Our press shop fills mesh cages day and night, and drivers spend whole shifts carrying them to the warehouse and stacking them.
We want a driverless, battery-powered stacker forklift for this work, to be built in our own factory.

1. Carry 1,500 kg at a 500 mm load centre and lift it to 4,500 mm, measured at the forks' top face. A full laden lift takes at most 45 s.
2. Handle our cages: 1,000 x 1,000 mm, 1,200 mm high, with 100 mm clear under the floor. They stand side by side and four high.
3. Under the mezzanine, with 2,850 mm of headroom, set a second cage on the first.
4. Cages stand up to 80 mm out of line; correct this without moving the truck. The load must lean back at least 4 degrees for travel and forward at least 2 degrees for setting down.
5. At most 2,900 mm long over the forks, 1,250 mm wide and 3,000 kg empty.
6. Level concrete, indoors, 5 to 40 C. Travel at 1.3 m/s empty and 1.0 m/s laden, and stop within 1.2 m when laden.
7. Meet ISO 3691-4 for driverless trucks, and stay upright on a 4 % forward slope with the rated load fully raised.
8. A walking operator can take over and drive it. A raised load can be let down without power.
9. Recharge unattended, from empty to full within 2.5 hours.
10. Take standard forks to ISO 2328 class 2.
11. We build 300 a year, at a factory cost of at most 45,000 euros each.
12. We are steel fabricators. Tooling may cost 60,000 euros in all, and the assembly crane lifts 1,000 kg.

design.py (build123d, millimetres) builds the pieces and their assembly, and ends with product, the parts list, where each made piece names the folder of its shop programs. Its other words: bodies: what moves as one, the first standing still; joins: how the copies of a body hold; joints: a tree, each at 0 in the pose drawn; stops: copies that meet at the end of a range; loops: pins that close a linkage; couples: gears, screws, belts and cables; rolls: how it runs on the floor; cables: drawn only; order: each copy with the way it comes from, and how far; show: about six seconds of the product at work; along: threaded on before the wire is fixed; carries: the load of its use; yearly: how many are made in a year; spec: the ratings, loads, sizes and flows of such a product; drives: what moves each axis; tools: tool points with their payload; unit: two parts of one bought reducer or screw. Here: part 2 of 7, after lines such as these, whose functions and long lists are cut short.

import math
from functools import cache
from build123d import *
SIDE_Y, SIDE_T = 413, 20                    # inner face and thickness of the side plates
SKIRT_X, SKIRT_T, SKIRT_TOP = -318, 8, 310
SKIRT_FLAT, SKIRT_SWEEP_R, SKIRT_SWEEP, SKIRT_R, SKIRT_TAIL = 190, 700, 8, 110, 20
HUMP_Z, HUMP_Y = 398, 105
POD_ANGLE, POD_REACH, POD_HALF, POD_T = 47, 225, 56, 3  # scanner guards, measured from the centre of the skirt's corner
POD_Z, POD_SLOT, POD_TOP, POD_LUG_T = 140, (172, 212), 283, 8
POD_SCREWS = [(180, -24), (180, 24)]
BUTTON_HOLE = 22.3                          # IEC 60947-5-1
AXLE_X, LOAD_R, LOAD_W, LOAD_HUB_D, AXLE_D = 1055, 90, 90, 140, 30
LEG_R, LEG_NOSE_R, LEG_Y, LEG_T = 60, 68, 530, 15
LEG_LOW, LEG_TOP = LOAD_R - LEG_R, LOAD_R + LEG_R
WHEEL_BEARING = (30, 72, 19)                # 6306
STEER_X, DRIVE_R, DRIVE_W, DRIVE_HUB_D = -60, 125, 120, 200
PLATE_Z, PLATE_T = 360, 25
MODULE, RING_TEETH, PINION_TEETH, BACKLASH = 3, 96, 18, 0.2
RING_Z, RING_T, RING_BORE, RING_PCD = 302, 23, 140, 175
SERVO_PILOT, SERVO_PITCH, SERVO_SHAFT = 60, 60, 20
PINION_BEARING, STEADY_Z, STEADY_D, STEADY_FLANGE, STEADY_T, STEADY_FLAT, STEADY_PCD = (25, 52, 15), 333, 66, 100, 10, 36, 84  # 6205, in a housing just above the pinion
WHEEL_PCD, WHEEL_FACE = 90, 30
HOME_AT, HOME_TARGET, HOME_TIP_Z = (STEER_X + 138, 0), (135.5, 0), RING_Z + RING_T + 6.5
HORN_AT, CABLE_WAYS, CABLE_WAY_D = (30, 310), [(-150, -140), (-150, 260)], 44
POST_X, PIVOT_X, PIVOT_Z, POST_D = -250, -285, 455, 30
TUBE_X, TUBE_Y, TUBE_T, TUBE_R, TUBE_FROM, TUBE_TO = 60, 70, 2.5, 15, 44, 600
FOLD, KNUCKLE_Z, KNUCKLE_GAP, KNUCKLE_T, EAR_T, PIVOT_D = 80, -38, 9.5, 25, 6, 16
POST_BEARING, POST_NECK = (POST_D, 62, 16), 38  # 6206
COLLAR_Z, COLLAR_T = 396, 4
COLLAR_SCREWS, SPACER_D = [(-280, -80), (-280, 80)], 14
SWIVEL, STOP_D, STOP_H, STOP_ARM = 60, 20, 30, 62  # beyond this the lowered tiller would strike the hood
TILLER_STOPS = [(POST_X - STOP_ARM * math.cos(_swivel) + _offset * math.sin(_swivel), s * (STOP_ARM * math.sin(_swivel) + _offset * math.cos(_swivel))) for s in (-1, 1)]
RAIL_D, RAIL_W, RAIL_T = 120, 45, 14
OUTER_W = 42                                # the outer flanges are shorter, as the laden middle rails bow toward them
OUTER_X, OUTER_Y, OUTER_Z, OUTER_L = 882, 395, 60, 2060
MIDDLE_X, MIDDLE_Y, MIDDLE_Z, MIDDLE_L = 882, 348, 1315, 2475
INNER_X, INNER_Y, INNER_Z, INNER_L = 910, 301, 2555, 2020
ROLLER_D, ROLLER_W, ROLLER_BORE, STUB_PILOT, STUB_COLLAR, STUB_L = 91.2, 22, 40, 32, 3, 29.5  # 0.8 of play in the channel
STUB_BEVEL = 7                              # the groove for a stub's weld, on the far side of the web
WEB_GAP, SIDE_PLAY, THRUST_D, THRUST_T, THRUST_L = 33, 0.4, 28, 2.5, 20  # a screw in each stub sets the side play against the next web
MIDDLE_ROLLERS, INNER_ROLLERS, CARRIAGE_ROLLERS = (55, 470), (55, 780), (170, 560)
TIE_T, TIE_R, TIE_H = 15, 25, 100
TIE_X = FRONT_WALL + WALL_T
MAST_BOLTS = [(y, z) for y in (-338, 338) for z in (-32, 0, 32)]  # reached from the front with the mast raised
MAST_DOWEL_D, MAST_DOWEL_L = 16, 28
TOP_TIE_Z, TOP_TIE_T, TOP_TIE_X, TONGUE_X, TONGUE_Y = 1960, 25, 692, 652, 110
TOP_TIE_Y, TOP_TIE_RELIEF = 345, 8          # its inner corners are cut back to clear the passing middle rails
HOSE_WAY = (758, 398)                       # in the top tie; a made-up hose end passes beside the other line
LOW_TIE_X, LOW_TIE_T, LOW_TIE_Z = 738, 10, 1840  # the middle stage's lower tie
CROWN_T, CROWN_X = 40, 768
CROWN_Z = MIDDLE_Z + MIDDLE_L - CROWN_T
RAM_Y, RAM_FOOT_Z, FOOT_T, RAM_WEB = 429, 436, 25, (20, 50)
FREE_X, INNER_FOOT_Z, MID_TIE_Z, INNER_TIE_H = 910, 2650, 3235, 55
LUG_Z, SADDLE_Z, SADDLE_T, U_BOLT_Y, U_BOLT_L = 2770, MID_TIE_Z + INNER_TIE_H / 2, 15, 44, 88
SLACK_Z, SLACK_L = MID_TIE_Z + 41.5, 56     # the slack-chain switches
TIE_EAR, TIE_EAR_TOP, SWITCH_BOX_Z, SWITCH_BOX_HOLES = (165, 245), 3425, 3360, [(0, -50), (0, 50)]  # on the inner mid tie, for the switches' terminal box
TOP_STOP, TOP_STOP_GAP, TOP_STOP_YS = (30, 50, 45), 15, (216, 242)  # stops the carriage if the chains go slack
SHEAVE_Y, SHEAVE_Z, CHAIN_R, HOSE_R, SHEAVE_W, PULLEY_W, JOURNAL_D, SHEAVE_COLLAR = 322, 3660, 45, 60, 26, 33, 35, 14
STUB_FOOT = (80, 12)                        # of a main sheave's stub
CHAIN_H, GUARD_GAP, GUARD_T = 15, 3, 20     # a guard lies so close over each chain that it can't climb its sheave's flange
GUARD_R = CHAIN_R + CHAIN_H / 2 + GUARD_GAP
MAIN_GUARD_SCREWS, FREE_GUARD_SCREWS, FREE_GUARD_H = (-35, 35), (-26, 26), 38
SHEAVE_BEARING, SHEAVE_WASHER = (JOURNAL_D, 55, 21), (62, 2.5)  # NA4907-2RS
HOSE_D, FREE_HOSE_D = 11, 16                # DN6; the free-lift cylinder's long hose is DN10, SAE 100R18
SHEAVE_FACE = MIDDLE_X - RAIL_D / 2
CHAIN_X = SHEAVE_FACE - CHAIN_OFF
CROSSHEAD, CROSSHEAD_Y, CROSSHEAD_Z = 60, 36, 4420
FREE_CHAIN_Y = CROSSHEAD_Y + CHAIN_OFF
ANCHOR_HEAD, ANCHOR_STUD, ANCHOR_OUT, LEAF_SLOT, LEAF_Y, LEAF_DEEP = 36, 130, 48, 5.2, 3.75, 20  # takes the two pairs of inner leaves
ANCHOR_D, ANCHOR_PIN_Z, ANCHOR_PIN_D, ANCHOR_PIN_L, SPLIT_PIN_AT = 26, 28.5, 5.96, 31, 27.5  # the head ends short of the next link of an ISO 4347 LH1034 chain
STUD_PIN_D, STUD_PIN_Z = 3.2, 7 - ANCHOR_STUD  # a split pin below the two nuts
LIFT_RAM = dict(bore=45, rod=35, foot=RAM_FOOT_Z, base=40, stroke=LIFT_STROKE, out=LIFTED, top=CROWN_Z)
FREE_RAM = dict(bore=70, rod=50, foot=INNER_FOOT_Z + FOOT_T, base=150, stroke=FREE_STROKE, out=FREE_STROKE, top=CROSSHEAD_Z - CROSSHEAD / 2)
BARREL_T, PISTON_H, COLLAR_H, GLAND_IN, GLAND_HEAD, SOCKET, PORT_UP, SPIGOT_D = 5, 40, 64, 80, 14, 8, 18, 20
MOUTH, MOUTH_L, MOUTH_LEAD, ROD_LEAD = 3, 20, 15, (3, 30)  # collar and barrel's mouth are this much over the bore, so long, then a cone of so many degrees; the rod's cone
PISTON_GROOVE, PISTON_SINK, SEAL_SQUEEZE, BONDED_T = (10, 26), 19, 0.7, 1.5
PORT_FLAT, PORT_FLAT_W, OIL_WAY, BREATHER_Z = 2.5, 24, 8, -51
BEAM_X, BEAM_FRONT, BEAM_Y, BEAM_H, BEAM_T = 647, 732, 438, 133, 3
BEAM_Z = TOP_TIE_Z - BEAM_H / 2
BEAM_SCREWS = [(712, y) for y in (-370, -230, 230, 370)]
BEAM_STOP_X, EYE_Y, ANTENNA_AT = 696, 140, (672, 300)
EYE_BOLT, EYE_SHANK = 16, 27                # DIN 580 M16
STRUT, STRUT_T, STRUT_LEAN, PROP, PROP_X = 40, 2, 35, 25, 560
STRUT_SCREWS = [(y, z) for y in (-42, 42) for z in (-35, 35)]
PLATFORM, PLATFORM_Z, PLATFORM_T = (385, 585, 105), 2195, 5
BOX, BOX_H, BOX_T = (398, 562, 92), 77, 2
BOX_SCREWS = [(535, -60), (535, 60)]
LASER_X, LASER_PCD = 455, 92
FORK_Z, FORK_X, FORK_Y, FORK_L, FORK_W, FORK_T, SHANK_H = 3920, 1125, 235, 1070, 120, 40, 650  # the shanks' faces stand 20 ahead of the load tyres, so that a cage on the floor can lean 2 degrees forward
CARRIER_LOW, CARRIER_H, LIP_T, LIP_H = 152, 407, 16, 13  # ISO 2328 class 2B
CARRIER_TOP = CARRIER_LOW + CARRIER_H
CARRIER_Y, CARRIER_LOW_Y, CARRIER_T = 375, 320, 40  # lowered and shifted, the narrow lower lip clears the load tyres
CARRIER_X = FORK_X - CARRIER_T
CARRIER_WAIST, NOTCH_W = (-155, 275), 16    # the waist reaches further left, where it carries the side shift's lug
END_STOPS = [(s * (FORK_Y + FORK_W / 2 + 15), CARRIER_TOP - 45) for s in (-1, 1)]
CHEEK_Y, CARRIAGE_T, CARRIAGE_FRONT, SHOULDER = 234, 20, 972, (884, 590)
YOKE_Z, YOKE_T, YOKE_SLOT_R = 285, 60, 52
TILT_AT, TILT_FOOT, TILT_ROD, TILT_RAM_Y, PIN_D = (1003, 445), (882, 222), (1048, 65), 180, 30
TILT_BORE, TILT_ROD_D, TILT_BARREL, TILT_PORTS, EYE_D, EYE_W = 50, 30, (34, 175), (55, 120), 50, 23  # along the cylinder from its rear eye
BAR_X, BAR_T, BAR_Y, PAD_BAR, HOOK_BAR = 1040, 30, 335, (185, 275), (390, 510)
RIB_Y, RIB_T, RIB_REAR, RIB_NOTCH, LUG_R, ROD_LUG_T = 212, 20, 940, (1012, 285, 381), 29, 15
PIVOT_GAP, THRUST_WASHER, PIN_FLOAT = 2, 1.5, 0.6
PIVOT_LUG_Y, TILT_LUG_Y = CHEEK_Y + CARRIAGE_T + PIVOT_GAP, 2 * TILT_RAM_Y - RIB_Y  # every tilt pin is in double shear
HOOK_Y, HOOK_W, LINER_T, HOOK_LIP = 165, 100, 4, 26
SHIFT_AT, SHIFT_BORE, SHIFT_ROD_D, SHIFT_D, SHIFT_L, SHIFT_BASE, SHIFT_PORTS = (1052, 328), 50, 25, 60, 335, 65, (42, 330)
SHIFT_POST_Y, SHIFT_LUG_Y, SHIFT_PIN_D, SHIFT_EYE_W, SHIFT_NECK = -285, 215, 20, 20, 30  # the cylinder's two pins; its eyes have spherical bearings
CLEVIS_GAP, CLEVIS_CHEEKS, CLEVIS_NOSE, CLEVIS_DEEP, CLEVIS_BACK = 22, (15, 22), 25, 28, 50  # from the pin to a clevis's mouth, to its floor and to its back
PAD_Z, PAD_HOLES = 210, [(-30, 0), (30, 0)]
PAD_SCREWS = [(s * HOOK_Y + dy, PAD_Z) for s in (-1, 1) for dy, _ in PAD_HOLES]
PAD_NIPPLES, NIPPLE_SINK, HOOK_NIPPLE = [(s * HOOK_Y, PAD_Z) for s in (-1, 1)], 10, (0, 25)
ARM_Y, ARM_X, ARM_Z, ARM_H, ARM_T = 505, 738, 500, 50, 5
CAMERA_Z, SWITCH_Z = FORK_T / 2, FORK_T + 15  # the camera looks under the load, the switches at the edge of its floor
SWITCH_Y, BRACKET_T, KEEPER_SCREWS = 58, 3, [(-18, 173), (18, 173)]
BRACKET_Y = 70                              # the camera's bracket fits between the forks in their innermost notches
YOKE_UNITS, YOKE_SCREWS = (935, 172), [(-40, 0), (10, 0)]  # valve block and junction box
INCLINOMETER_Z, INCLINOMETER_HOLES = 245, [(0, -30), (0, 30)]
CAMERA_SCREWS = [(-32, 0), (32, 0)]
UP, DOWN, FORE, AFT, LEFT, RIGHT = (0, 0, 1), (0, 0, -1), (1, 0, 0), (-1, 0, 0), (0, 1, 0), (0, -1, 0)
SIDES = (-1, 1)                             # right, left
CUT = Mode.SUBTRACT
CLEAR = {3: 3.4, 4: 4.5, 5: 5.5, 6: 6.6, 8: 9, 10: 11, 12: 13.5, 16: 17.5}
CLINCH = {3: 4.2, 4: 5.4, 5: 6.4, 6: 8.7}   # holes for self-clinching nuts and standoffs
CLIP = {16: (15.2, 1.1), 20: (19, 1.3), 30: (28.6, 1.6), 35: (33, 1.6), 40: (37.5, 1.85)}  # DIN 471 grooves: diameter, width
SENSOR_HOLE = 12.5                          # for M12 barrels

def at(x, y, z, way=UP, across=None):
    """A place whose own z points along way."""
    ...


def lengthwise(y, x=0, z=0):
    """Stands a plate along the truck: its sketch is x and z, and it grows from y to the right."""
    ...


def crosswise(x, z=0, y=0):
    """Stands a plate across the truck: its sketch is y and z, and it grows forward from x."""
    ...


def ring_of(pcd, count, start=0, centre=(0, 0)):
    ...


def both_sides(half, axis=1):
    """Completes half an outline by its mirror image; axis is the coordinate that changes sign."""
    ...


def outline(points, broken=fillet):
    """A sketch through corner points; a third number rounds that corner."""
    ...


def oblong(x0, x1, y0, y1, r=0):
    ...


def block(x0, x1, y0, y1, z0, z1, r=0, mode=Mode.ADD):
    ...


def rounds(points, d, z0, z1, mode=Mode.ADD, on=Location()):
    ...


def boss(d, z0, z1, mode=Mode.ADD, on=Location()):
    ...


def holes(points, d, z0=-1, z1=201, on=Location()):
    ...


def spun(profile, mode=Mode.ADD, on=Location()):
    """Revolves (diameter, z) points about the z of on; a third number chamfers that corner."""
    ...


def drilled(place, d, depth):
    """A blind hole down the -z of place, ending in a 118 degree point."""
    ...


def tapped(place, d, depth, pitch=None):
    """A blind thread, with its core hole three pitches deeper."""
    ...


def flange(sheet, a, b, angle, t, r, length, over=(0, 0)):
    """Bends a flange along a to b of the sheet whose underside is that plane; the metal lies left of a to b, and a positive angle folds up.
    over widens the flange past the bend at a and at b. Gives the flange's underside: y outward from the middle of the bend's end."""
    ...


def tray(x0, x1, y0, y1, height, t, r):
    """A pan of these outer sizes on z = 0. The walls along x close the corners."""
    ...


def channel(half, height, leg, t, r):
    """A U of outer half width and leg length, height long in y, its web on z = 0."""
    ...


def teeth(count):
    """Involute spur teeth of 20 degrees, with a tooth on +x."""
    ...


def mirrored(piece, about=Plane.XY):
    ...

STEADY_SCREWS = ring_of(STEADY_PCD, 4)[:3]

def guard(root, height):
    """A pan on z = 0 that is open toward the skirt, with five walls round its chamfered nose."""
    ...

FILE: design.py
def make_scanner_cap():
    with BuildPart() as part:
        guard(100, POD_TOP - POD_SLOT[1])
        boss(2 * SKIRT_R + 4, 0, POD_T, CUT)
        holes(POD_SCREWS, CLEAR[6], 0, POD_T)
        extrude(crosswise(POD_REACH - POD_T) * oblong(-24, 24, 36, 48, 4), amount=POD_T, dir=FORE, mode=CUT)  # shows the scanner's status lamps
    return part.part


def make_tiller_collar():
    """Slotted, so that it draws off backward with the tiller in place."""
    with BuildPart() as part:
        extrude(outline(both_sides([(SKIRT_X + SKIRT_T + 2, HUMP_Y - 8, 6), (-240, HUMP_Y - 8, 3), (-206, 40, 40), (-206, 0)])), amount=COLLAR_T)
        for (x, y), d in (((POST_X, 0), POST_NECK + 3), *[(stop, STOP_D + 3) for stop in TILLER_STOPS]):
            holes([(x, y)], d)
            block(x, x + 50, y - d / 2, y + d / 2, 0, COLLAR_T, mode=CUT)
        holes(COLLAR_SCREWS, CLEAR[6])
    return part.part


# ---------------------------------------------------------------- Mast
def rail(length, width=RAIL_W):
    """A right channel: its back on y = 0, open toward the middle of the truck. A left one is turned half round."""
    half, inner = RAIL_D / 2, RAIL_D / 2 - RAIL_T
    extrude(outline(both_sides([(half, 0), (half, width), (inner, width), (inner, RAIL_T)], 0)), amount=length)


def make_outer_rail():
    with BuildPart() as part:
        rail(OUTER_L, OUTER_W)
    return part.part


def make_right_middle_rail():
    with BuildPart() as part:
        rail(MIDDLE_L)
        holes([(OUTER_X - MIDDLE_X, z) for z in MIDDLE_ROLLERS], STUB_PILOT, 0, RAIL_T, lengthwise(RAIL_T))
        holes([(MIDDLE_Y - SHEAVE_Y, SHEAVE_Z - MIDDLE_Z)], 12, 0, RAIL_T, crosswise(-RAIL_D / 2))
    return part.part


def make_left_middle_rail():
    return mirrored(make_right_middle_rail(), Plane.YZ)


def make_right_inner_rail():
    with BuildPart() as part:
        rail(INNER_L)
        holes([(MIDDLE_X - INNER_X, z) for z in INNER_ROLLERS], STUB_PILOT, 0, RAIL_T, lengthwise(RAIL_T))
    return part.part


def make_left_inner_rail():
    return mirrored(make_right_inner_rail(), Plane.YZ)


def make_outer_tie():
    with BuildPart() as part:
        channel(OUTER_Y, TIE_H, OUTER_X - RAIL_D / 2 - TIE_X, TIE_T, TIE_R)
        holes(MAST_BOLTS, CLEAR[12], 0, TIE_T)
        with BuildSketch():  # the dowel sets the mast sideways, the shoes its height
            SlotOverall(MAST_DOWEL_D + 12, MAST_DOWEL_D + 0.4, rotation=90)
        extrude(amount=TIE_T, mode=CUT)
    return part.part


def make_top_tie():
    """Joins the outer rails, steadies the lift cylinders and anchors the main chains."""
    rear, barrel = OUTER_X - RAIL_D / 2, LIFT_RAM["bore"] / 2 + BARREL_T + 0.5
    with BuildPart() as part:
        extrude(outline(both_sides([(TONGUE_X, TONGUE_Y, 10), (TOP_TIE_X, TONGUE_Y, 10), (TOP_TIE_X, 420, 20), (800, 468, 40), (928, 468, 25), (928, OUTER_Y), (MIDDLE_X + barrel, OUTER_Y), (MIDDLE_X + barrel, RAM_Y),
                                    (MIDDLE_X - barrel, RAM_Y), (MIDDLE_X - barrel, OUTER_Y), (rear, OUTER_Y),
                                    (rear, TOP_TIE_Y + TOP_TIE_RELIEF), (rear - TOP_TIE_RELIEF, TOP_TIE_Y), (BEAM_FRONT, TOP_TIE_Y, 10)])), amount=TOP_TIE_T)
        for s in SIDES:
            holes([(MIDDLE_X, s * RAM_Y)], 2 * barrel)
            holes([(rear, s * OUTER_Y)], 6)  # relief for the rail's corner
            holes([(CHAIN_X, s * (SHEAVE_Y + CHAIN_R))], CLEAR[16])
            holes([(HOSE_WAY[0], s * HOSE_WAY[1])], CABLE_WAY_D)
            holes([(BEAM_SCREWS[0][0], s * EYE_Y)], EYE_BOLT)
        holes(BEAM_SCREWS, CLEAR[6])
    return part.part


def make_mast_shoe():
    with BuildPart() as part:
        extrude(outline([(-30, 0), (RAIL_D / 2, 0), (RAIL_D / 2, 58, 10), (-30, 58, 10)]), amount=FOOT_T)
    return part.part


def make_ram_foot():
    out = RAM_Y - OUTER_Y
    with BuildPart() as part:
        extrude(outline([(-30, 0), (30, 0), (30, out + 28, 20), (-30, out + 28, 20)]), amount=FOOT_T)
        holes([(0, out)], SPIGOT_D)
        boss(8, out, out + 30, CUT, at(0, 0, FOOT_T / 2, LEFT))
    return part.part


def make_ram_web():
    """Stands under a lift cylinder's foot, and takes its thrust down to the shoe."""
    with BuildPart() as part:
        block(-RAM_WEB[0] / 2, RAM_WEB[0] / 2, -RAM_WEB[1] / 2, RAM_WEB[1] / 2, 0, RAM_FOOT_Z - LEG_TOP - 2 * FOOT_T)
    return part.part


def make_ram_guard():
    with BuildPart() as part:
        extrude(outline([(0, 0), (30, 0), (30, 675, 8), (0, 675)]), amount=10)
    return part.part


def make_low_tie():
    with BuildPart() as part:
        channel(MIDDLE_Y - 16, TIE_H, SHEAVE_FACE - LOW_TIE_X, LOW_TIE_T, 20)
    return part.part


def make_crown():
    """Joins the middle rails and takes the push of the lift rods."""
    with BuildPart() as part:
        extrude(outline(both_sides([(CROWN_X, RAM_Y + 33, 25), (MIDDLE_X + 36, RAM_Y + 33, 30), (MIDDLE_X + 36, MIDDLE_Y), (SHEAVE_FACE, MIDDLE_Y), (SHEAVE_FACE, 290), (SHEAVE_FACE - 10, 250, 30)])), amount=CROWN_T)
        for s in SIDES:
            holes([(MIDDLE_X, s * RAM_Y)], CLEAR[16])
            holes([(SHEAVE_FACE, s * MIDDLE_Y)], 8)  # relief for the rail's corner
            holes([(CHAIN_X, s * SHEAVE_Y + y) for y in MAIN_GUARD_SCREWS], CLEAR[8])
    return part.part


def make_main_guard():
    """Hangs under the crown, round the top of a main chain; the sheave's axis is z."""
    top = CROWN_Z - SHEAVE_Z
    with BuildPart() as part:
        block(-60, 60, 25, top, 0, GUARD_T, 3)
        boss(2 * GUARD_R, 0, GUARD_T, CUT)
        for y in MAIN_GUARD_SCREWS:
            tapped(at(y, top, GUARD_T / 2, LEFT), 8, 20)
    return part.part


TOP_TIE_FOOT = INNER_Z + INNER_L - INNER_TIE_H
TOP_STOP_Z = FORK_Z + SHOULDER[1] + TOP_STOP_GAP + TOP_STOP[2] / 2
TOP_STOP_SCREWS = [(s * y, TOP_STOP_Z) for s in SIDES for y in TOP_STOP_YS]


def make_inner_top_tie():
    with BuildPart() as part:
        block(6 - INNER_Y, INNER_Y - 6, 0, INNER_TIE_H, 0, TIE_T, 5)
        holes([(y, z - TOP_TIE_FOOT) for y, z in TOP_STOP_SCREWS], CLEAR[10])
    return part.part


def make_top_stop():
    """Comes off to let the carriage out."""
    deep, wide, high = TOP_STOP
    with BuildPart() as part:
        block(-wide / 2, wide / 2, -high / 2, high / 2, 0, deep)
        holes([(y - sum(TOP_STOP_YS) / 2, 0) for y in TOP_STOP_YS], 10)
    return part.part


def make_inner_mid_tie():
    end, (near, far), top = INNER_Y - 6, TIE_EAR, TIE_EAR_TOP - MID_TIE_Z
    with BuildPart() as part:
        extrude(outline([(-end, 0, 5), (end, 0, 5), (end, INNER_TIE_H, 5), (far, INNER_TIE_H, 8), (far, top, 25), (near, top, 25), (near, INNER_TIE_H, 8), (-end, INNER_TIE_H, 5)]), amount=TIE_T)
        holes([(s * U_BOLT_Y, INNER_TIE_H / 2) for s in SIDES], CLEAR[8])
        holes([(s * FREE_CHAIN_Y, SLACK_Z - MID_TIE_Z) for s in SIDES], 12)  # M12 x 1
        holes([(sum(TIE_EAR) / 2 + y, SWITCH_BOX_Z - MID_TIE_Z + z) for y, z in SWITCH_BOX_HOLES], 5)
    return part.part


def make_barrel_saddle():
    """A U-bolt draws the free-lift barrel into it; nothing is welded where the piston runs."""
    with BuildPart() as part:
        block(INNER_X - RAIL_D / 2, FREE_X - 26, -36, 36, 0, SADDLE_T)
        holes([(FREE_X, 0)], FREE_RAM["bore"] + 2 * BARREL_T)
    return part.part


def make_inner_low_tie():
    with BuildPart() as part:
        extrude(outline(both_sides([(INNER_Y - 6, 0), (INNER_Y - 6, -90, 5), (215, -90, 60), (130, -68, 200)], 0)), amount=20)
    return part.part


def make_inner_foot():
    """Carries the free-lift cylinder, and hangs on the main chains."""
    rear, y = INNER_X - RAIL_D / 2, SHEAVE_Y - CHAIN_R
    with BuildPart() as part:
        extrude(outline(both_sides([(rear - 30, 190, 30), (CHAIN_X - 20, y - 24, 15), (CHAIN_X - 20, INNER_Y - 2, 10), (rear, INNER_Y - 2), (rear, 70, 15), (FREE_X + 42, 45, 30)])), amount=FOOT_T)
        holes([(FREE_X, 0)], SPIGOT_D)
        holes([(CHAIN_X, s * y) for s in SIDES], CLEAR[16])
        boss(8, 0, 45, CUT, at(FREE_X, 0, FOOT_T / 2, FORE))
    return part.part


def make_foot_gusset():
    with BuildPart() as part:
        extrude(outline([(0, 0), (92, 0), (92, -12), (12, -62), (0, -62)]), amount=20)
    return part.part


def clip_end(shaft, d, z, beyond, lead):
    """The lower end of a pin's profile: a circlip's groove below z, and the land beyond it."""
    groove, width = CLIP[shaft]
    return [(d, z), (groove, z), (groove, z - width), (d, z - width), (d, z - width - beyond, lead)]


def make_roller_stub():
    """Its pilot fills a reamed hole. The bevel is welded full from the far side of the web and ground flush; no weld lies at the collar.
    The roller slides on by hand. The thrust screw is set through the stub, from inside the mast."""
    groove, width = CLIP[ROLLER_BORE]
    journal, seat, pilot = ROLLER_BORE - 0.02, STUB_COLLAR + ROLLER_W + 0.1, STUB_PILOT - 0.04
    with BuildPart() as part:
        spun([(14, -RAIL_T), (pilot, -RAIL_T, STUB_BEVEL), (pilot, 0), (50, 0), (50, STUB_COLLAR, 0.5), (journal, STUB_COLLAR), (journal, seat), (groove, seat), (groove, seat + width),
              (journal, seat + width), (journal, STUB_L, 0.5), (14, STUB_L)])
        boss(16, STUB_L - THRUST_L - 4, STUB_L, CUT)  # M16
    return part.part


def thrust_blank():
    with BuildPart() as part:
        spun([(0, -THRUST_L), (16, -THRUST_L, 1.3), (16, -4), (13, -4), (13, 0), (THRUST_D, 0), (THRUST_D, THRUST_T, 0.8), (0, THRUST_T)])
    return part.part


THRUST_SLOT = (2, 3)


def make_thrust_screw():
    """Its greased face takes the side thrust."""
    with BuildPart() as part:
        add(thrust_blank())
        block(-9, 9, -THRUST_SLOT[0] / 2, THRUST_SLOT[0] / 2, -THRUST_L, THRUST_SLOT[1] - THRUST_L, mode=CUT)
    return part.part


def sheave_stub(*foot):
    groove, width = CLIP[JOURNAL_D]
    journal, end = JOURNAL_D - 0.02, SHEAVE_COLLAR + SHEAVE_W + PULLEY_W + 0.7
    with BuildPart() as part:
        spun([(0, -11), (11.9, -11, 0.8), (11.9, 0), *foot, (44, SHEAVE_COLLAR, 0.5), (journal, SHEAVE_COLLAR), (journal, end), (groove, end), (groove, end + width),
              (journal, end + width), (journal, end + width + 4, 1), (0, end + width + 4)])
    return part.part


def make_sheave_stub():
    """Welded to the crosshead all round its collar, with a leg of 7."""
    return sheave_stub((44, 0))


def make_main_sheave_stub():
    """Its foot overhangs the rail's flange on both sides, and is welded all round with a leg of 7: across the flange, and from behind along both its edges."""
    d, t = STUB_FOOT
    return sheave_stub((d, 0), (d, t, 1), (44, t))


def grooved_rim(tread, rim, width, cheek):
    return [(rim, 0, 0.5), (rim, cheek), (tread, cheek), (tread, width - cheek), (rim, width - cheek), (rim, width, 0.5)]


SHEAVE_BORE, SHEAVE_RECESS = SHEAVE_BEARING[1] - 0.03, SHEAVE_WASHER[1] + 0.5


def make_chain_sheave(grinding_stock=0):
    """For leaf chain ISO 4347 LH1034, 20.3 over its pins. It runs on a sealed needle bearing, between two washers."""
    bore, recess, inner = SHEAVE_BORE - grinding_stock, SHEAVE_WASHER[0] + 2, SHEAVE_W - SHEAVE_RECESS
    with BuildPart() as part:
        spun([(bore, SHEAVE_RECESS, 0.5), (recess, SHEAVE_RECESS), (recess, 0), *grooved_rim(2 * CHAIN_R - CHAIN_H, 2 * CHAIN_R + 8, SHEAVE_W, 2), (recess, SHEAVE_W), (recess, inner), (bore, inner, 0.5)])
    return part.part


def make_sheave_washer():
    with BuildPart() as part:
        boss(SHEAVE_WASHER[0], 0, SHEAVE_WASHER[1])
        boss(JOURNAL_D + 0.3, 0, SHEAVE_WASHER[1], CUT)
    return part.part


def make_hose_pulley():
    with BuildPart() as part:
        spun([(JOURNAL_D + 0.3, 0, 0.5), *grooved_rim(2 * HOSE_R - HOSE_D, 2 * HOSE_R + 10, PULLEY_W, 2.5), (JOURNAL_D + 0.3, PULLEY_W, 0.5)])  # for two lines side by side
    return part.part


def anchor_blank():
    with BuildPart() as part:
        spun([(0, -ANCHOR_STUD), (16, -ANCHOR_STUD, 1.3), (16, -5), (13, -5), (13, 0), (ANCHOR_D, 0, 0.5), (ANCHOR_D, ANCHOR_HEAD, 1), (0, ANCHOR_HEAD)])
    return part.part


def make_chain_anchor():
    with BuildPart() as part:
        add(anchor_blank())
        for s in SIDES:
            block(-14, 14, s * LEAF_Y - LEAF_SLOT / 2, s * LEAF_Y + LEAF_SLOT / 2, ANCHOR_HEAD - LEAF_DEEP, ANCHOR_HEAD, mode=CUT)
        boss(6, -14, 14, CUT, at(0, 0, ANCHOR_PIN_Z, LEFT))
        boss(STUD_PIN_D, -14, 14, CUT, at(0, 0, STUD_PIN_Z, LEFT))
    return part.part


def make_crosshead():
    half = CROSSHEAD / 2
    with BuildPart() as part:
        block(-half, half, -CROSSHEAD_Y, CROSSHEAD_Y, -half, half)
        boss(CLEAR[16], -half, half, CUT)
        for s in SIDES:
            drilled(at(0, s * CROSSHEAD_Y, 0, (0, s, 0)), 12, 13)
        for y in FREE_GUARD_SCREWS:
            tapped(Pos(0, y, half), 8, 15)
    return part.part


def make_free_guard():
    """Stands on the crosshead, astride its screw, and reaches over both chains. Its sketch starts at the crosshead's top."""
    under, reach = GUARD_R - CROSSHEAD / 2, FREE_CHAIN_Y + 11
    with BuildPart() as part:
        extrude(outline(both_sides([(14, 20, 4), (14, 0), (CROSSHEAD_Y, 0), (CROSSHEAD_Y, under, 6), (reach, under), (reach, FREE_GUARD_H, 4)], 0)), amount=GUARD_T)
        for y in FREE_GUARD_SCREWS:
            boss(CLEAR[8], 0, FREE_GUARD_H, CUT, at(y, 0, GUARD_T / 2, LEFT))
    return part.part


# ---------------------------------------------------------------- Lift cylinders: two sizes of one design, insides
def seat_z(ram):
    """Where the gland's head meets the collar."""
    return ram["foot"] + ram["base"] + ram["stroke"] + PISTON_H + GLAND_IN


def piston_z(ram):
    return ram["foot"] + ram["base"] + ram["out"]


def barrel_length(ram):
    return seat_z(ram) - COLLAR_H + SOCKET - (ram["foot"] + ram["base"] - SOCKET)


def rod_length(ram):
    return ram["top"] - (piston_z(ram) + PISTON_H - 5)


MOUTH_CONE = MOUTH / 2 / math.tan(math.radians(MOUTH_LEAD))


def barrel(ram):
    """The collar's weld lies round the relieved mouth; at full stroke the piston's seal stands 30 below it. The cone leads the seal in."""
    bore, top = ram["bore"], barrel_length(ram)
    with BuildPart() as part:
        spun([(bore, 0), (bore + 2 * BARREL_T, 0), (bore + 2 * BARREL_T, top), (bore + MOUTH, top), (bore + MOUTH, top - MOUTH_L), (bore, top - MOUTH_L - MOUTH_CONE)])
    return part.part


def ram_port(ram):
    return at(PORT_FLAT - ram["bore"] / 2 - BARREL_T, 0, PORT_UP, AFT)


def ram_vent(ram):
    return at(-(ram["bore"] + 21) / 2, 0, BREATHER_Z, AFT)


def ram_base(ram):
    outer, top = ram["bore"] + 2 * BARREL_T, ram["base"]
    with BuildPart() as part:
        spun([(0, -22), (SPIGOT_D - 0.2, -22, 1), (SPIGOT_D - 0.2, 0), (outer, 0, 1), (outer, top - SOCKET, 2), (ram["bore"] - 0.2, top - SOCKET), (ram["bore"] - 0.2, top, 1), (0, top)])
        drilled(Pos(0, 0, top), 16, top - PORT_UP + 4)
        block(-outer, PORT_FLAT - outer / 2, -outer, outer, PORT_UP - PORT_FLAT_W / 2, PORT_UP + PORT_FLAT_W / 2, mode=CUT)  # the fitting seals on this flat
        drilled(ram_port(ram), 12.5, outer / 2 - PORT_FLAT - 4)
        boss(14, -14, 0, CUT, ram_port(ram))  # M14 x 1.5
        boss(OIL_WAY, 6, outer, CUT, at(0, 0, top + OIL_WAY / 4, AFT))  # lets oil under the whole of a seated piston
    return part.part


def gland_thread(ram):
    return (ram["bore"] + 10) // 2 * 2


def ram_collar(ram):
    """Its top face is z = 0. The piston's seal passes its thread and its breather hole without touching."""
    bore, thread, outer = ram["bore"], gland_thread(ram), ram["bore"] + 21
    with BuildPart() as part:
        spun([(outer, 0, 1), (outer, -COLLAR_H, 1), (bore + 2 * BARREL_T + 0.2, -COLLAR_H, 0.5), (bore + 2 * BARREL_T + 0.2, SOCKET - COLLAR_H), (bore + MOUTH, SOCKET - COLLAR_H),
              (bore + MOUTH, -24, 1.2), (thread + 0.6, -24), (thread + 0.6, -19), (thread, -19), (thread, 0)])
        boss(6, -12, 0, CUT, ram_vent(ram))  # vents the room above the piston
    return part.part


def gland(ram):
    """The underside of its head is z = 0. Its nose reaches past the collar's weld and stops the piston."""
    bore, nose, rod, thread, outer = ram["bore"] + MOUTH - 0.06, ram["bore"] - 2, ram["rod"] + 0.1, gland_thread(ram), ram["bore"] + 21
    with BuildPart() as part:
        spun([(rod, GLAND_HEAD, 0.5), (outer, GLAND_HEAD, 1.5), (outer, 0), (thread - 2.4, 0), (thread - 2.4, -4), (thread, -4), (thread, -20, 1), (bore, -20),
              (bore, -32), (bore - 3.9, -32), (bore - 3.9, -35.5), (bore, -35.5), (bore, -44, 1), (nose, -44), (nose, -GLAND_IN, 0.5), (rod, -GLAND_IN, 0.5),  # O-ring groove
              (rod, -16), (rod + 7.9, -16), (rod + 7.9, -9), (rod, -9), (rod, 6), (rod + 5.9, 6), (rod + 5.9, 10), (rod, 10)])  # rod seal and wiper
        for x, y in ring_of(outer - 10.5 - (outer - rod - 31) / 2, 2):
            drilled(Pos(x, y, GLAND_HEAD), 5, 5)  # for a pin spanner
    return part.part


def rod(ram):
    """The gland goes on over the cone at its top."""
    d, length, (cone, angle) = ram["rod"], rod_length(ram), ROD_LEAD
    with BuildPart() as part:
        spun([(0, 0), (d, 0), (d, length - cone), (d - 2 * cone * math.tan(math.radians(angle)), length), (0, length)])
        tapped(Pos(0, 0, length), 16, 30)
        tapped(at(0, 0, 0, DOWN), 16, 30)
    return part.part


def piston(ram):
    """Runs clear of the barrel, on the guide rings of its seal."""
    d, root, (low, high) = ram["bore"] - 0.8, ram["bore"] - 10, PISTON_GROOVE
    with BuildPart() as part:
        spun([(26, 0), (d, 0, 1), (d, low), (root, low), (root, high), (d, high), (d, PISTON_H, 1), (ram["rod"] + 0.1, PISTON_H, 0.5), (ram["rod"] + 0.1, PISTON_H - 5),
              (CLEAR[16], PISTON_H - 5), (CLEAR[16], PISTON_SINK), (26, PISTON_SINK)])
    return part.part


def make_lift_barrel():
    return barrel(LIFT_RAM)


def make_lift_base():
    return ram_base(LIFT_RAM)


def make_lift_collar():
    return ram_collar(LIFT_RAM)


def make_lift_gland():
    return gland(LIFT_RAM)


def make_lift_rod():
    return rod(LIFT_RAM)


def make_lift_piston():
    return piston(LIFT_RAM)


def make_free_barrel():
    return barrel(FREE_RAM)


def make_free_base():
    return ram_base(FREE_RAM)


def make_free_collar():
    return ram_collar(FREE_RAM)


def make_free_gland():
    return gland(FREE_RAM)


def make_free_rod():
    return rod(FREE_RAM)


def make_free_piston():
    return piston(FREE_RAM)


def make_barrel_lug():
    """Welded to the free-lift cylinder's solid base; anchors the carriage chains."""
    with BuildPart() as part:
        block(FREE_X - CHAIN_R - 22, FREE_X - 19, -FREE_CHAIN_Y - 20, FREE_CHAIN_Y + 20, 0, FOOT_T, 8)
        holes([(FREE_X, 0)], FREE_RAM["bore"] + 2 * BARREL_T)
        holes([(FREE_X - CHAIN_R, s * FREE_CHAIN_Y) for s in SIDES], CLEAR[16])
    return part.part


# ---------------------------------------------------------------- Carriage, tilt frame and forks
def make_carriage_cheek():
    """Its nose carries the tilt pivot; the shoulder behind meets the top stop."""
    (x, z), (back, up) = TILT_AT, SHOULDER
    with BuildPart() as part:
        extrude(outline([(853, 60, 18), (910, 60, 20), (CARRIAGE_FRONT, 140, 30), (CARRIAGE_FRONT, z - 70, 30), (x, z - LUG_R), (x, z + LUG_R), (CARRIAGE_FRONT, z + LUG_R), (CARRIAGE_FRONT, 570, 10),
                         (1003, 585), (1003, SHANK_H, 5), (back, SHANK_H, 20), (back, up, 2), (868, up), (868, 170, 60), (853, 130, 60)]), amount=CARRIAGE_T)
        rounds([TILT_AT], 2 * LUG_R, 0, CARRIAGE_T)
        holes([(INNER_X, z) for z in CARRIAGE_ROLLERS], STUB_PILOT)
        holes([TILT_AT], PIN_D + 4)
    return part.part


def make_carriage_yoke():
    """The chains hang on it, and its slot passes the free-lift cylinder."""
    rear, neck, waist = FREE_X - 13, RIB_REAR - 12, RIB_Y - 6
    with BuildPart() as part:
        extrude(outline(both_sides([(rear, 110, 15), (862, 135, 10), (862, CHEEK_Y), (neck, CHEEK_Y), (neck, waist, 8), (962, waist, 15), (1008, 120, 40)])), amount=YOKE_T)
        holes([(FREE_X, 0)], 2 * YOKE_SLOT_R)
        block(rear, FREE_X, -YOKE_SLOT_R, YOKE_SLOT_R, 0, YOKE_T, mode=CUT)
        holes([(FREE_X + CHAIN_R, s * FREE_CHAIN_Y) for s in SIDES], CLEAR[16])
        for s in SIDES:
            for dx, _ in YOKE_SCREWS:
                tapped(Pos(YOKE_UNITS[0] + dx, s * YOKE_UNITS[1], YOKE_T), 6, 16)
    return part.part


def make_carriage_bar():
    with BuildPart() as part:
        block(-CHEEK_Y, CHEEK_Y, 0, 50, 0, CARRIAGE_T)
    return part.part


def make_wire_arm():
    """Reaches back past the left rails to take the height encoder's wire."""
    r = 8
    end, length = ARM_Y - ARM_T - r, CARRIAGE_FRONT - r - ARM_X
    with BuildPart() as part:
        block(CHEEK_Y, end, -ARM_H / 2, ARM_H / 2, 0, ARM_T)
        arm = flange(Plane.XY, (end, -ARM_H / 2), (end, ARM_H / 2), -90, ARM_T, r, length)
        for a, b in ((10, 60), (72, 122), (134, 184)):
            extrude(arm.location * oblong(-13, 13, length - b, length - a, 5), amount=ARM_T, dir=arm.z_dir, mode=CUT)
    return part.part


def make_tilt_lug():
    """Two of them hang under the yoke and take a tilt cylinder's rear eye."""
    (x, z), r = TILT_FOOT, LUG_R - 1
    with BuildPart() as part:
        extrude(outline([(x - r, z), (x + r, z - 6), (RIB_REAR - 14, YOKE_Z), (864, YOKE_Z)]), amount=RIB_T)
        rounds([TILT_FOOT], 2 * r, 0, RIB_T)
        holes([TILT_FOOT], PIN_D)
    return part.part


PIN_GRIP, ROD_PIN_GRIP = RIB_Y - TILT_LUG_Y + 2 * PIN_FLOAT, RIB_Y + RIB_T - TILT_LUG_Y + ROD_LUG_T + 2 * PIN_FLOAT


def headed_pin(grip):
    d = PIN_D - 0.04
    with BuildPart() as part:
        tip = clip_end(PIN_D, d, -grip, 4, 1)
        spun([(0, 4), (38, 4, 0.8), (38, 0), (d, 0), *tip, (0, tip[-1][1])])
    return part.part


def make_tilt_pin():
    return headed_pin(PIN_GRIP)


def make_rod_pin():
    return headed_pin(ROD_PIN_GRIP)


RIB_TOP = TILT_AT[1] + LUG_R                # the hooks pass 14 over it, clear of its weld


def make_tilt_rib():
    """Both bars are welded to it all round with legs of 7, as the upper one is to the pivot lugs; the cheek's nose stays 8 from the bar. Its notch passes the side-shift cylinder."""
    (x, z), (back, low, high), front = TILT_ROD, RIB_NOTCH, BAR_X + BAR_T
    with BuildPart() as part:
        extrude(outline([(BAR_X, RIB_TOP), (TILT_AT[0] - 24, RIB_TOP, 30), (RIB_REAR, 400, 60), (RIB_REAR, 215, 80), (x - 22, z - 18), (x + 22, z), (front, PAD_BAR[0]), (BAR_X, PAD_BAR[0]),
                         (BAR_X, low), (back, low, 12), (back, high, 12), (BAR_X, high)]), amount=RIB_T)
        rounds([TILT_ROD], 2 * LUG_R, 0, RIB_T)
        holes([TILT_AT, TILT_ROD], PIN_D)
    return part.part

def make_pivot_lug():
    """Stands outside a carriage cheek, opposite the rib."""
    x, z = TILT_AT
    with BuildPart() as part:
        extrude(outline([(x, z - LUG_R), (BAR_X, HOOK_BAR[0] + 6), (BAR_X, RIB_TOP), (x, z + LUG_R)]), amount=RIB_T)
        rounds([TILT_AT], 2 * LUG_R, 0, RIB_T)
        holes([TILT_AT], PIN_D)
    return part.part


def make_rod_lug():
    """Stands inside a tilt cylinder's rod eye, opposite the rib."""
    x, z = TILT_ROD
    with BuildPart() as part:
        extrude(outline([(x - LUG_R, z), (x + 22, z), (BAR_X + BAR_T, PAD_BAR[0]), (BAR_X, PAD_BAR[0]), (BAR_X, PAD_BAR[1] - 8), (BAR_X - 14, PAD_BAR[1] - 8, 8), (BAR_X - 30, PAD_BAR[0], 60)]), amount=ROD_LUG_T)
        rounds([TILT_ROD], 2 * LUG_R, 0, ROD_LUG_T)
        holes([TILT_ROD], PIN_D)
    return part.part


def make_tilt_bar():
    """The hooks slide on it; its top and back are left bare, and greased."""
    with BuildPart() as part:
        block(-BAR_Y, BAR_Y, *HOOK_BAR, 0, BAR_T)
    return part.part


def make_pad_bar():
    with BuildPart() as part:
        block(-BAR_Y, BAR_Y, *PAD_BAR, 0, BAR_T)
        for _, y in INCLINOMETER_HOLES:
            tapped(at(y, INCLINOMETER_Z, 0, DOWN), 4, 11)
    return part.part


def clevis(rear, front, low, high):
    """Takes an eye of the side-shift cylinder between cheeks of these thicknesses. The pin lies along x, and the mouth opens toward +y."""
    half = CLEVIS_GAP / 2
    with BuildPart() as part:
        block(-half - rear, half + front, -CLEVIS_BACK, CLEVIS_NOSE, low, high)
        block(-half, half, -CLEVIS_DEEP, CLEVIS_NOSE, low, high, mode=CUT)
        boss(SHIFT_PIN_D, -half - rear, half + front, CUT, crosswise(0))
    return part.part


def make_shift_post():
    """Welded between the two bars."""
    return clevis(*CLEVIS_CHEEKS[::-1], PAD_BAR[1] - SHIFT_AT[1], HOOK_BAR[0] - SHIFT_AT[1])


def make_shift_lug():
    """Welded to the fork carrier's back."""
    return clevis(*CLEVIS_CHEEKS, -EYE_D / 2, EYE_D / 2)


SHIFT_GRIP = CLEVIS_GAP + sum(CLEVIS_CHEEKS) + PIN_FLOAT


def make_shift_pin():
    d = SHIFT_PIN_D - 0.04
    with BuildPart() as part:
        tip = clip_end(SHIFT_PIN_D, d, -SHIFT_GRIP, 3, 1)
        spun([(0, 3), (26, 3, 0.8), (26, 0), (d, 0), *tip, (0, tip[-1][1])])
    return part.part


NOTCHES = [s * (FORK_Y - k * 50) for s in SIDES for k in range(3)]  # in the outermost, a fully shifted fork passes 18 inside the leg


def make_fork_carrier():
    """ISO 2328 class 2 lips above and below, their backs square."""
    waist = (CARRIER_LOW + 130, CARRIER_TOP - 140)
    right, left = ([(s * CARRIER_LOW_Y, CARRIER_LOW, 5), (s * CARRIER_LOW_Y, CARRIER_LOW + 25, 10), (s * CARRIER_Y, CARRIER_LOW + 45, 10), (s * CARRIER_Y, waist[0], 5), (y, waist[0], 8), (y, waist[1], 20),
                    (s * CARRIER_Y, waist[1], 5), (s * CARRIER_Y, CARRIER_TOP, 5)] for s, y in zip(SIDES, CARRIER_WAIST))
    with BuildPart() as part:
        extrude(outline(left + right[::-1]), amount=CARRIER_T)
        block(-60, 60, *waist, 0, CARRIER_T, 20, CUT)
        holes([(SHIFT_LUG_Y, SHIFT_AT[1])], 30)  # passes the shift pin's head
        for y in NOTCHES:
            block(y - NOTCH_W / 2, y + NOTCH_W / 2, CARRIER_TOP - LIP_H, CARRIER_TOP, 0, CARRIER_T, mode=CUT)
        for z in (CARRIER_LOW, CARRIER_TOP - LIP_H):
            block(-CARRIER_Y, CARRIER_Y, z, z + LIP_H, 0, CARRIER_T - LIP_T, mode=CUT)
        holes(PAD_SCREWS + PAD_NIPPLES, 6)
        for y, z in PAD_NIPPLES:
            drilled(Pos(y, z, CARRIER_T), 16, NIPPLE_SINK)  # the forks slide over the nipple
        holes(KEEPER_SCREWS, CLEAR[8])
        holes(END_STOPS, 12)
    return part.part


HOOK_T, HOOK_BACK, HOOK_ROOT_R, PEG_D, LINER_PLAY, LINER_CHAMFER = 25, 20, 4, 10, 0.3, 2.5


def make_shift_hook():
    """Its origin is the middle of the bar's top; x forward, y along the bar."""
    slot, front, foot = BAR_T / 2 + LINER_T, CARRIER_X - BAR_X - BAR_T / 2, LINER_T - HOOK_LIP
    with BuildPart() as part:
        block(-slot - HOOK_BACK, front, -HOOK_W / 2, HOOK_W / 2, foot, LINER_T + HOOK_T)
        extrude(lengthwise(HOOK_W / 2) * outline(both_sides([(slot, foot), (slot, LINER_T, HOOK_ROOT_R)], 0)), amount=HOOK_W, dir=RIGHT, mode=CUT)
        boss(PEG_D, 0, LINER_T + HOOK_T, CUT)
        holes([HOOK_NIPPLE], 6)
    return part.part


def make_hook_liner():
    slot, foot = BAR_T / 2 + LINER_T, LINER_T - HOOK_LIP
    with BuildPart() as part:
        extrude(lengthwise(HOOK_W / 2) * outline(both_sides([(slot, foot), (slot, LINER_T, LINER_CHAMFER)], 0), chamfer), amount=HOOK_W, dir=RIGHT)
        block(-BAR_T / 2 - LINER_PLAY, BAR_T / 2 + LINER_PLAY, -HOOK_W / 2, HOOK_W / 2, foot, 0, mode=CUT)
        holes([HOOK_NIPPLE], 5)  # grease way
        boss(PEG_D + 0.08, LINER_T, LINER_T + 6)
    return part.part


PAD_T, PAD_SINK, PAD_SINK_D = CARRIER_X - BAR_X - BAR_T, 9, 13


def make_slide_pad():
    with BuildPart() as part:
        block(-HOOK_W / 2, HOOK_W / 2, -25, 25, 0, PAD_T)
        holes([*PAD_HOLES, (0, 0)], CLEAR[6])  # the middle one is the grease way
        holes(PAD_HOLES, PAD_SINK_D, PAD_T - PAD_SINK)
    return part.part


KEEPER_STEP = (BAR_X - 1 - CARRIER_X, PAD_BAR[0] - 1 - KEEPER_SCREWS[0][1])


def make_keeper():
    """Hooks behind the lower bar. Its origin is the middle of the face on the fork carrier, level with its screws."""
    back, under = KEEPER_STEP
    with BuildPart() as part:
        block(back - 12, 0, -30, 30, -9, under + 15)
        block(back, 0, -30, 30, under, under + 15, mode=CUT)
        for y, _ in KEEPER_SCREWS:
            tapped(at(0, y, 0, FORE), 8, 16)
    return part.part


def make_camera_bracket():
    with BuildPart() as part:
        extrude(outline(both_sides([(BRACKET_Y, CAMERA_Z - 17, 10), (BRACKET_Y, SWITCH_Z + 24, 10), (36, CARRIER_LOW, 20), (36, KEEPER_SCREWS[0][1] + 16, 8)], 0)), amount=BRACKET_T)
        holes(KEEPER_SCREWS, CLEAR[8])
        holes([(s * SWITCH_Y, SWITCH_Z) for s in SIDES], SENSOR_HOLE)
        holes([(y, CAMERA_Z) for y, _ in CAMERA_SCREWS], CLEAR[4])
        holes([(0, CAMERA_Z)], 16)
    return part.part


GROOVE_W, GROOVE_DEEP, GROOVE_R, TIP_T, LATCH_X, FORK_TOP = 8, 8, 30, 15, -8, SHANK_H - 10
LATCH, LATCH_THREAD = at(LATCH_X, FORK_TOP, FORK_W / 2, LEFT), 24
TIP_X = FORK_T + FORK_L
GROOVE = [(TIP_X + 10, FORK_T - TIP_T / 2), (TIP_X - 80, FORK_T - TIP_T / 2), (500, FORK_T / 2), (FORK_T / 2, FORK_T / 2), (FORK_T / 2, 360)]


def make_fork():
    """A forged arm from a fork maker, with its upset heel, its hooks, and a groove for the tip sensor."""
    nose, slot = -38, -LIP_T - 1.5
    with BuildPart() as part:
        extrude(outline([(0, 0, 28), (500, 0, 1000), (TIP_X, FORK_T - TIP_T, 3), (TIP_X, FORK_T, 3), (FORK_T, FORK_T, 20), (FORK_T, FORK_TOP, 15), (nose, FORK_TOP, 20),
                         (nose, CARRIER_TOP - LIP_H + 2, 3), (slot, CARRIER_TOP - LIP_H + 2), (slot, CARRIER_TOP), (0, CARRIER_TOP),
                         (0, CARRIER_LOW - 1.5), (slot, CARRIER_LOW - 1.5), (slot, CARRIER_LOW + LIP_H - 2), (nose + 4, CARRIER_LOW + LIP_H - 2, 3), (nose + 4, CARRIER_LOW - 28, 10), (0, CARRIER_LOW - 28, 5)]), amount=FORK_W)
        with BuildSketch(Plane.XY.offset(FORK_W)):  # way for the tip sensor's lead
            with BuildLine():
                FilletPolyline(*GROOVE, radius=GROOVE_R)
                offset(amount=GROOVE_W / 2, side=Side.BOTH)
            make_face()
        extrude(amount=-GROOVE_DEEP, mode=CUT)
        boss(14.5, CARRIER_TOP - FORK_TOP, 0, CUT, LATCH)
        boss(16, -LATCH_THREAD, 0, CUT, LATCH)  # M16 x 1.5
    return part.part


# ---------------------------------------------------------------- Sensor beam and the navigation laser's stand
def make_sensor_beam():
    """Its back is z = 0; x runs across the truck, y up."""
    with BuildPart() as part:
        tray(-BEAM_Y, BEAM_Y, -BEAM_H / 2, BEAM_H / 2, BEAM_FRONT - BEAM_X, BEAM_T, BEAM_T)
        top = at(0, BEAM_H / 2, 0, RIGHT)
        holes([(y, x - BEAM_X) for x, y in BEAM_SCREWS], CLINCH[6], 0, BEAM_T, top)
        holes([(s * ANTENNA_AT[1], ANTENNA_AT[0] - BEAM_X) for s in SIDES], SENSOR_HOLE, 0, BEAM_T, top)
        with BuildSketch(Plane(top)):  # open slots pass the tips of the lifting eyes
            with Locations([(s * EYE_Y, BEAM_FRONT - BEAM_X) for s in SIDES]):
                SlotCenterToCenter(2 * (BEAM_FRONT - BEAM_SCREWS[0][0]), CLEAR[EYE_BOLT], rotation=90)
        extrude(amount=BEAM_T, mode=CUT)
        boss(BUTTON_HOLE, -BEAM_Y, BEAM_Y, CUT, at(0, 0, BEAM_STOP_X - BEAM_X, FORE))
        holes(STRUT_SCREWS, CLINCH[6], 0, BEAM_T)
        boss(26, 0, BEAM_T, CUT)
    return part.part


STRUT_FOOT_T = 5
STRUT_AT = Pos(BEAM_X - STRUT_FOOT_T, 0, BEAM_Z) * Rot(0, -STRUT_LEAN, 0)
STRUT_L = (PLATFORM_Z - BEAM_Z) / math.cos(math.radians(STRUT_LEAN))
STRUT_TOP_X = (STRUT_AT * Pos(0, 0, STRUT_L)).position.X
PROP_Z = BEAM_Z + (BEAM_X - STRUT_FOOT_T - PROP_X) / math.tan(math.radians(STRUT_LEAN)) + STRUT / 2 / math.sin(math.radians(STRUT_LEAN))


def mitred_tube(size, length, start, end):
    """Square tube along z; the cuts rise by these angles toward +x."""
    block(-size / 2, size / 2, -size / 2, size / 2, -size, length + size, 2 * STRUT_T)
    inner = size / 2 - STRUT_T
    block(-inner, inner, -inner, inner, -size, length + size, STRUT_T, CUT)
    split(bisect_by=Plane(Rot(0, -start, 0)), keep=Keep.TOP)
    split(bisect_by=Plane(Pos(0, 0, length) * Rot(0, -end, 0)), keep=Keep.BOTTOM)


def make_strut():
    with BuildPart() as part:
        mitred_tube(STRUT, STRUT_L, 90 - STRUT_LEAN, -STRUT_LEAN)
    return part.part


def make_strut_prop():
    with BuildPart() as part:
        mitred_tube(PROP, PLATFORM_Z - PROP_Z, STRUT_LEAN - 90, 0)
    return part.part


def make_strut_foot():
    with BuildPart() as part:
        block(-55, 55, -52, 52, 0, STRUT_FOOT_T, 8)
        holes(STRUT_SCREWS, CLEAR[6])
        block(-14, 14, -14, 26, 0, STRUT_FOOT_T, 8, CUT)
    return part.part


TILT_SENSOR_X, TILT_SENSOR_HOLES = 500, [(0, -30), (0, 30)]


def make_laser_platform():
    with BuildPart() as part:
        block(PLATFORM[0], PLATFORM[1], -PLATFORM[2], PLATFORM[2], 0, PLATFORM_T, 10)
        holes([(STRUT_TOP_X, 0)], 30)
        holes(BOX_SCREWS, 5)
        holes([(TILT_SENSOR_X + x, y) for x, y in TILT_SENSOR_HOLES], 4)
    return part.part


def make_laser_box():
    """Drawn upside down: its top is z = 0."""
    with BuildPart() as part:
        tray(BOX[0], BOX[1], -BOX[2], BOX[2], BOX_H, BOX_T, BOX_T)
        holes(BOX_SCREWS, CLEAR[5], 0, BOX_T)
        holes(ring_of(LASER_PCD, 4, 45, (LASER_X, 0)), CLINCH[4], 0, BOX_T)
        holes([(LASER_X, 0)], 30, 0, BOX_T)
        boss(SENSOR_HOLE, 0, BOX_T, CUT, at(BOX[0], 0, BOX_H / 2, FORE))
    return part.part


# ---------------------------------------------------------------- Wheels, steering gears and tiller
def make_load_hub():
    bore, width = WHEEL_BEARING[1] - 0.02, WHEEL_BEARING[2]
    with BuildPart() as part:
        spun([(bore, 0, 0.5), (LOAD_HUB_D + 0.1, 0, 1.5), (LOAD_HUB_D + 0.1, LOAD_W, 1.5), (bore, LOAD_W, 0.5), (bore, LOAD_W - width), (bore - 8, LOAD_W - width), (bore - 8, width), (bore, width)])
    return part.part


AXLE_GRIP, PIVOT_GRIP = LEG_Y + LEG_T - SIDE_Y + 0.8, TUBE_Y + 2 * EAR_T + 0.8


def make_load_axle():
    d, end = AXLE_D - 0.03, -AXLE_GRIP
    with BuildPart() as part:
        tip = clip_end(AXLE_D, d, end, 4, 1)
        spun([(0, 3), (38, 3, 0.8), (38, 0), (d, 0), *tip, (0, tip[-1][1])])
    return part.part


def make_bearing_spacer():
    length = LOAD_W - 2 * WHEEL_BEARING[2]
    with BuildPart() as part:
        spun([(AXLE_D + 1, 0), (AXLE_D + 9, 0, 0.5), (AXLE_D + 9, length, 0.5), (AXLE_D + 1, length)])
    return part.part


HUB_WEB, HUB_BORE, HUB_BOSS_D, HUB_RIM_D, HUB_FLANGE_D, HUB_FLANGE_T, HUB_STOCK = 20, 50, 122, 174, 204, 16, 3
HUB_END, HUB_PARTING = -DRIVE_W / 2 - HUB_FLANGE_T, WHEEL_FACE - HUB_WEB / 2


def hub_casting():
    """The tyre's middle is z = 0, and +z faces the gearbox. The pockets beside the web stay as cast."""
    drafted = lambda r, z, degrees: (r + abs(z - HUB_PARTING) * math.tan(math.radians(degrees)), z)
    outer, rim, pad, core = HUB_FLANGE_D / 2 + HUB_STOCK + 1.5, HUB_RIM_D / 2, HUB_BOSS_D / 2, HUB_BORE / 2 - 4

    def half(sign, end):
        face, web = HUB_PARTING + sign * (HUB_WEB / 2 + HUB_STOCK), HUB_PARTING + sign * (HUB_WEB / 2 - 3)
        return [drafted(outer, end, -1), drafted(rim, end, 2), (*drafted(rim, web, 2), 5), (pad + 6, web, 3), (pad, face), drafted(core, face, 3)]

    with BuildPart() as part:
        revolve(Plane.XZ * outline([(outer, HUB_PARTING), *half(1, DRIVE_W / 2 + HUB_STOCK), (core, HUB_PARTING), *half(-1, HUB_END - HUB_STOCK)[::-1]]), Axis.Z)
    return part.part


def make_drive_hub():
    half, seat, back = DRIVE_W / 2, DRIVE_HUB_D + 0.1, WHEEL_FACE - HUB_WEB
    with BuildPart() as part:
        add(hub_casting())
        spun([(0, half), (seat, half, 1.5), (seat, -half), (HUB_FLANGE_D, -half), (HUB_FLANGE_D, HUB_END, 1.5), (0, HUB_END)], Mode.INTERSECT)
        spun([(0, half), (HUB_RIM_D - 20, half), (HUB_RIM_D - 20, WHEEL_FACE), (HUB_BORE, WHEEL_FACE, 1), (HUB_BORE, back), (HUB_RIM_D - 20, back), (HUB_RIM_D - 20, HUB_END), (0, HUB_END)], CUT)
        holes(ring_of(WHEEL_PCD, 5), CLEAR[12], 0, WHEEL_FACE)
    return part.part


def make_ring_gear():
    with BuildPart() as part:
        extrude(teeth(RING_TEETH), amount=RING_T, dir=UP)
        boss(RING_BORE, 0, RING_T, CUT)
        holes(ring_of(RING_PCD, 6), CLEAR[8])
        tapped(Pos(*HOME_TARGET, RING_T), 5, 12)  # the home switch sees this screw's head, 1.5 under its tip
    return part.part


PINION_Z, PINION_T, KEY = RING_Z - 2, 28, 6


def make_steering_pinion():
    with BuildPart() as part:
        extrude(teeth(PINION_TEETH), amount=PINION_T, dir=UP)
        boss(SERVO_SHAFT + 0.02, 0, PINION_T, CUT)
        block(0, SERVO_SHAFT / 2 + 2.8, -KEY / 2, KEY / 2, 0, PINION_T, mode=CUT)  # DIN 6885
    return part.part


def make_pinion_housing():
    """Shares the steering motor's pilot hole, and carries the shaft just above the pinion. Its flat clears the slewing bearing."""
    (_, outer, width), face = PINION_BEARING, PLATE_Z - STEADY_Z
    seat, pilot = outer - 0.02, SERVO_PILOT - 0.1
    with BuildPart() as part:
        spun([(seat, 0, 0.5), (STEADY_D, 0, 0.5), (STEADY_D, face - STEADY_T), (STEADY_FLANGE, face - STEADY_T, 0.5), (STEADY_FLANGE, face, 0.5), (pilot, face),
              (pilot, face + 10, 0.8), (outer - 6, face + 10), (outer - 6, width), (seat, width)])
        block(-STEADY_FLANGE, STEADY_FLANGE, -STEADY_FLANGE, -STEADY_FLAT, 0, face, mode=CUT)
        holes(STEADY_SCREWS, CLEAR[6])
    return part.part
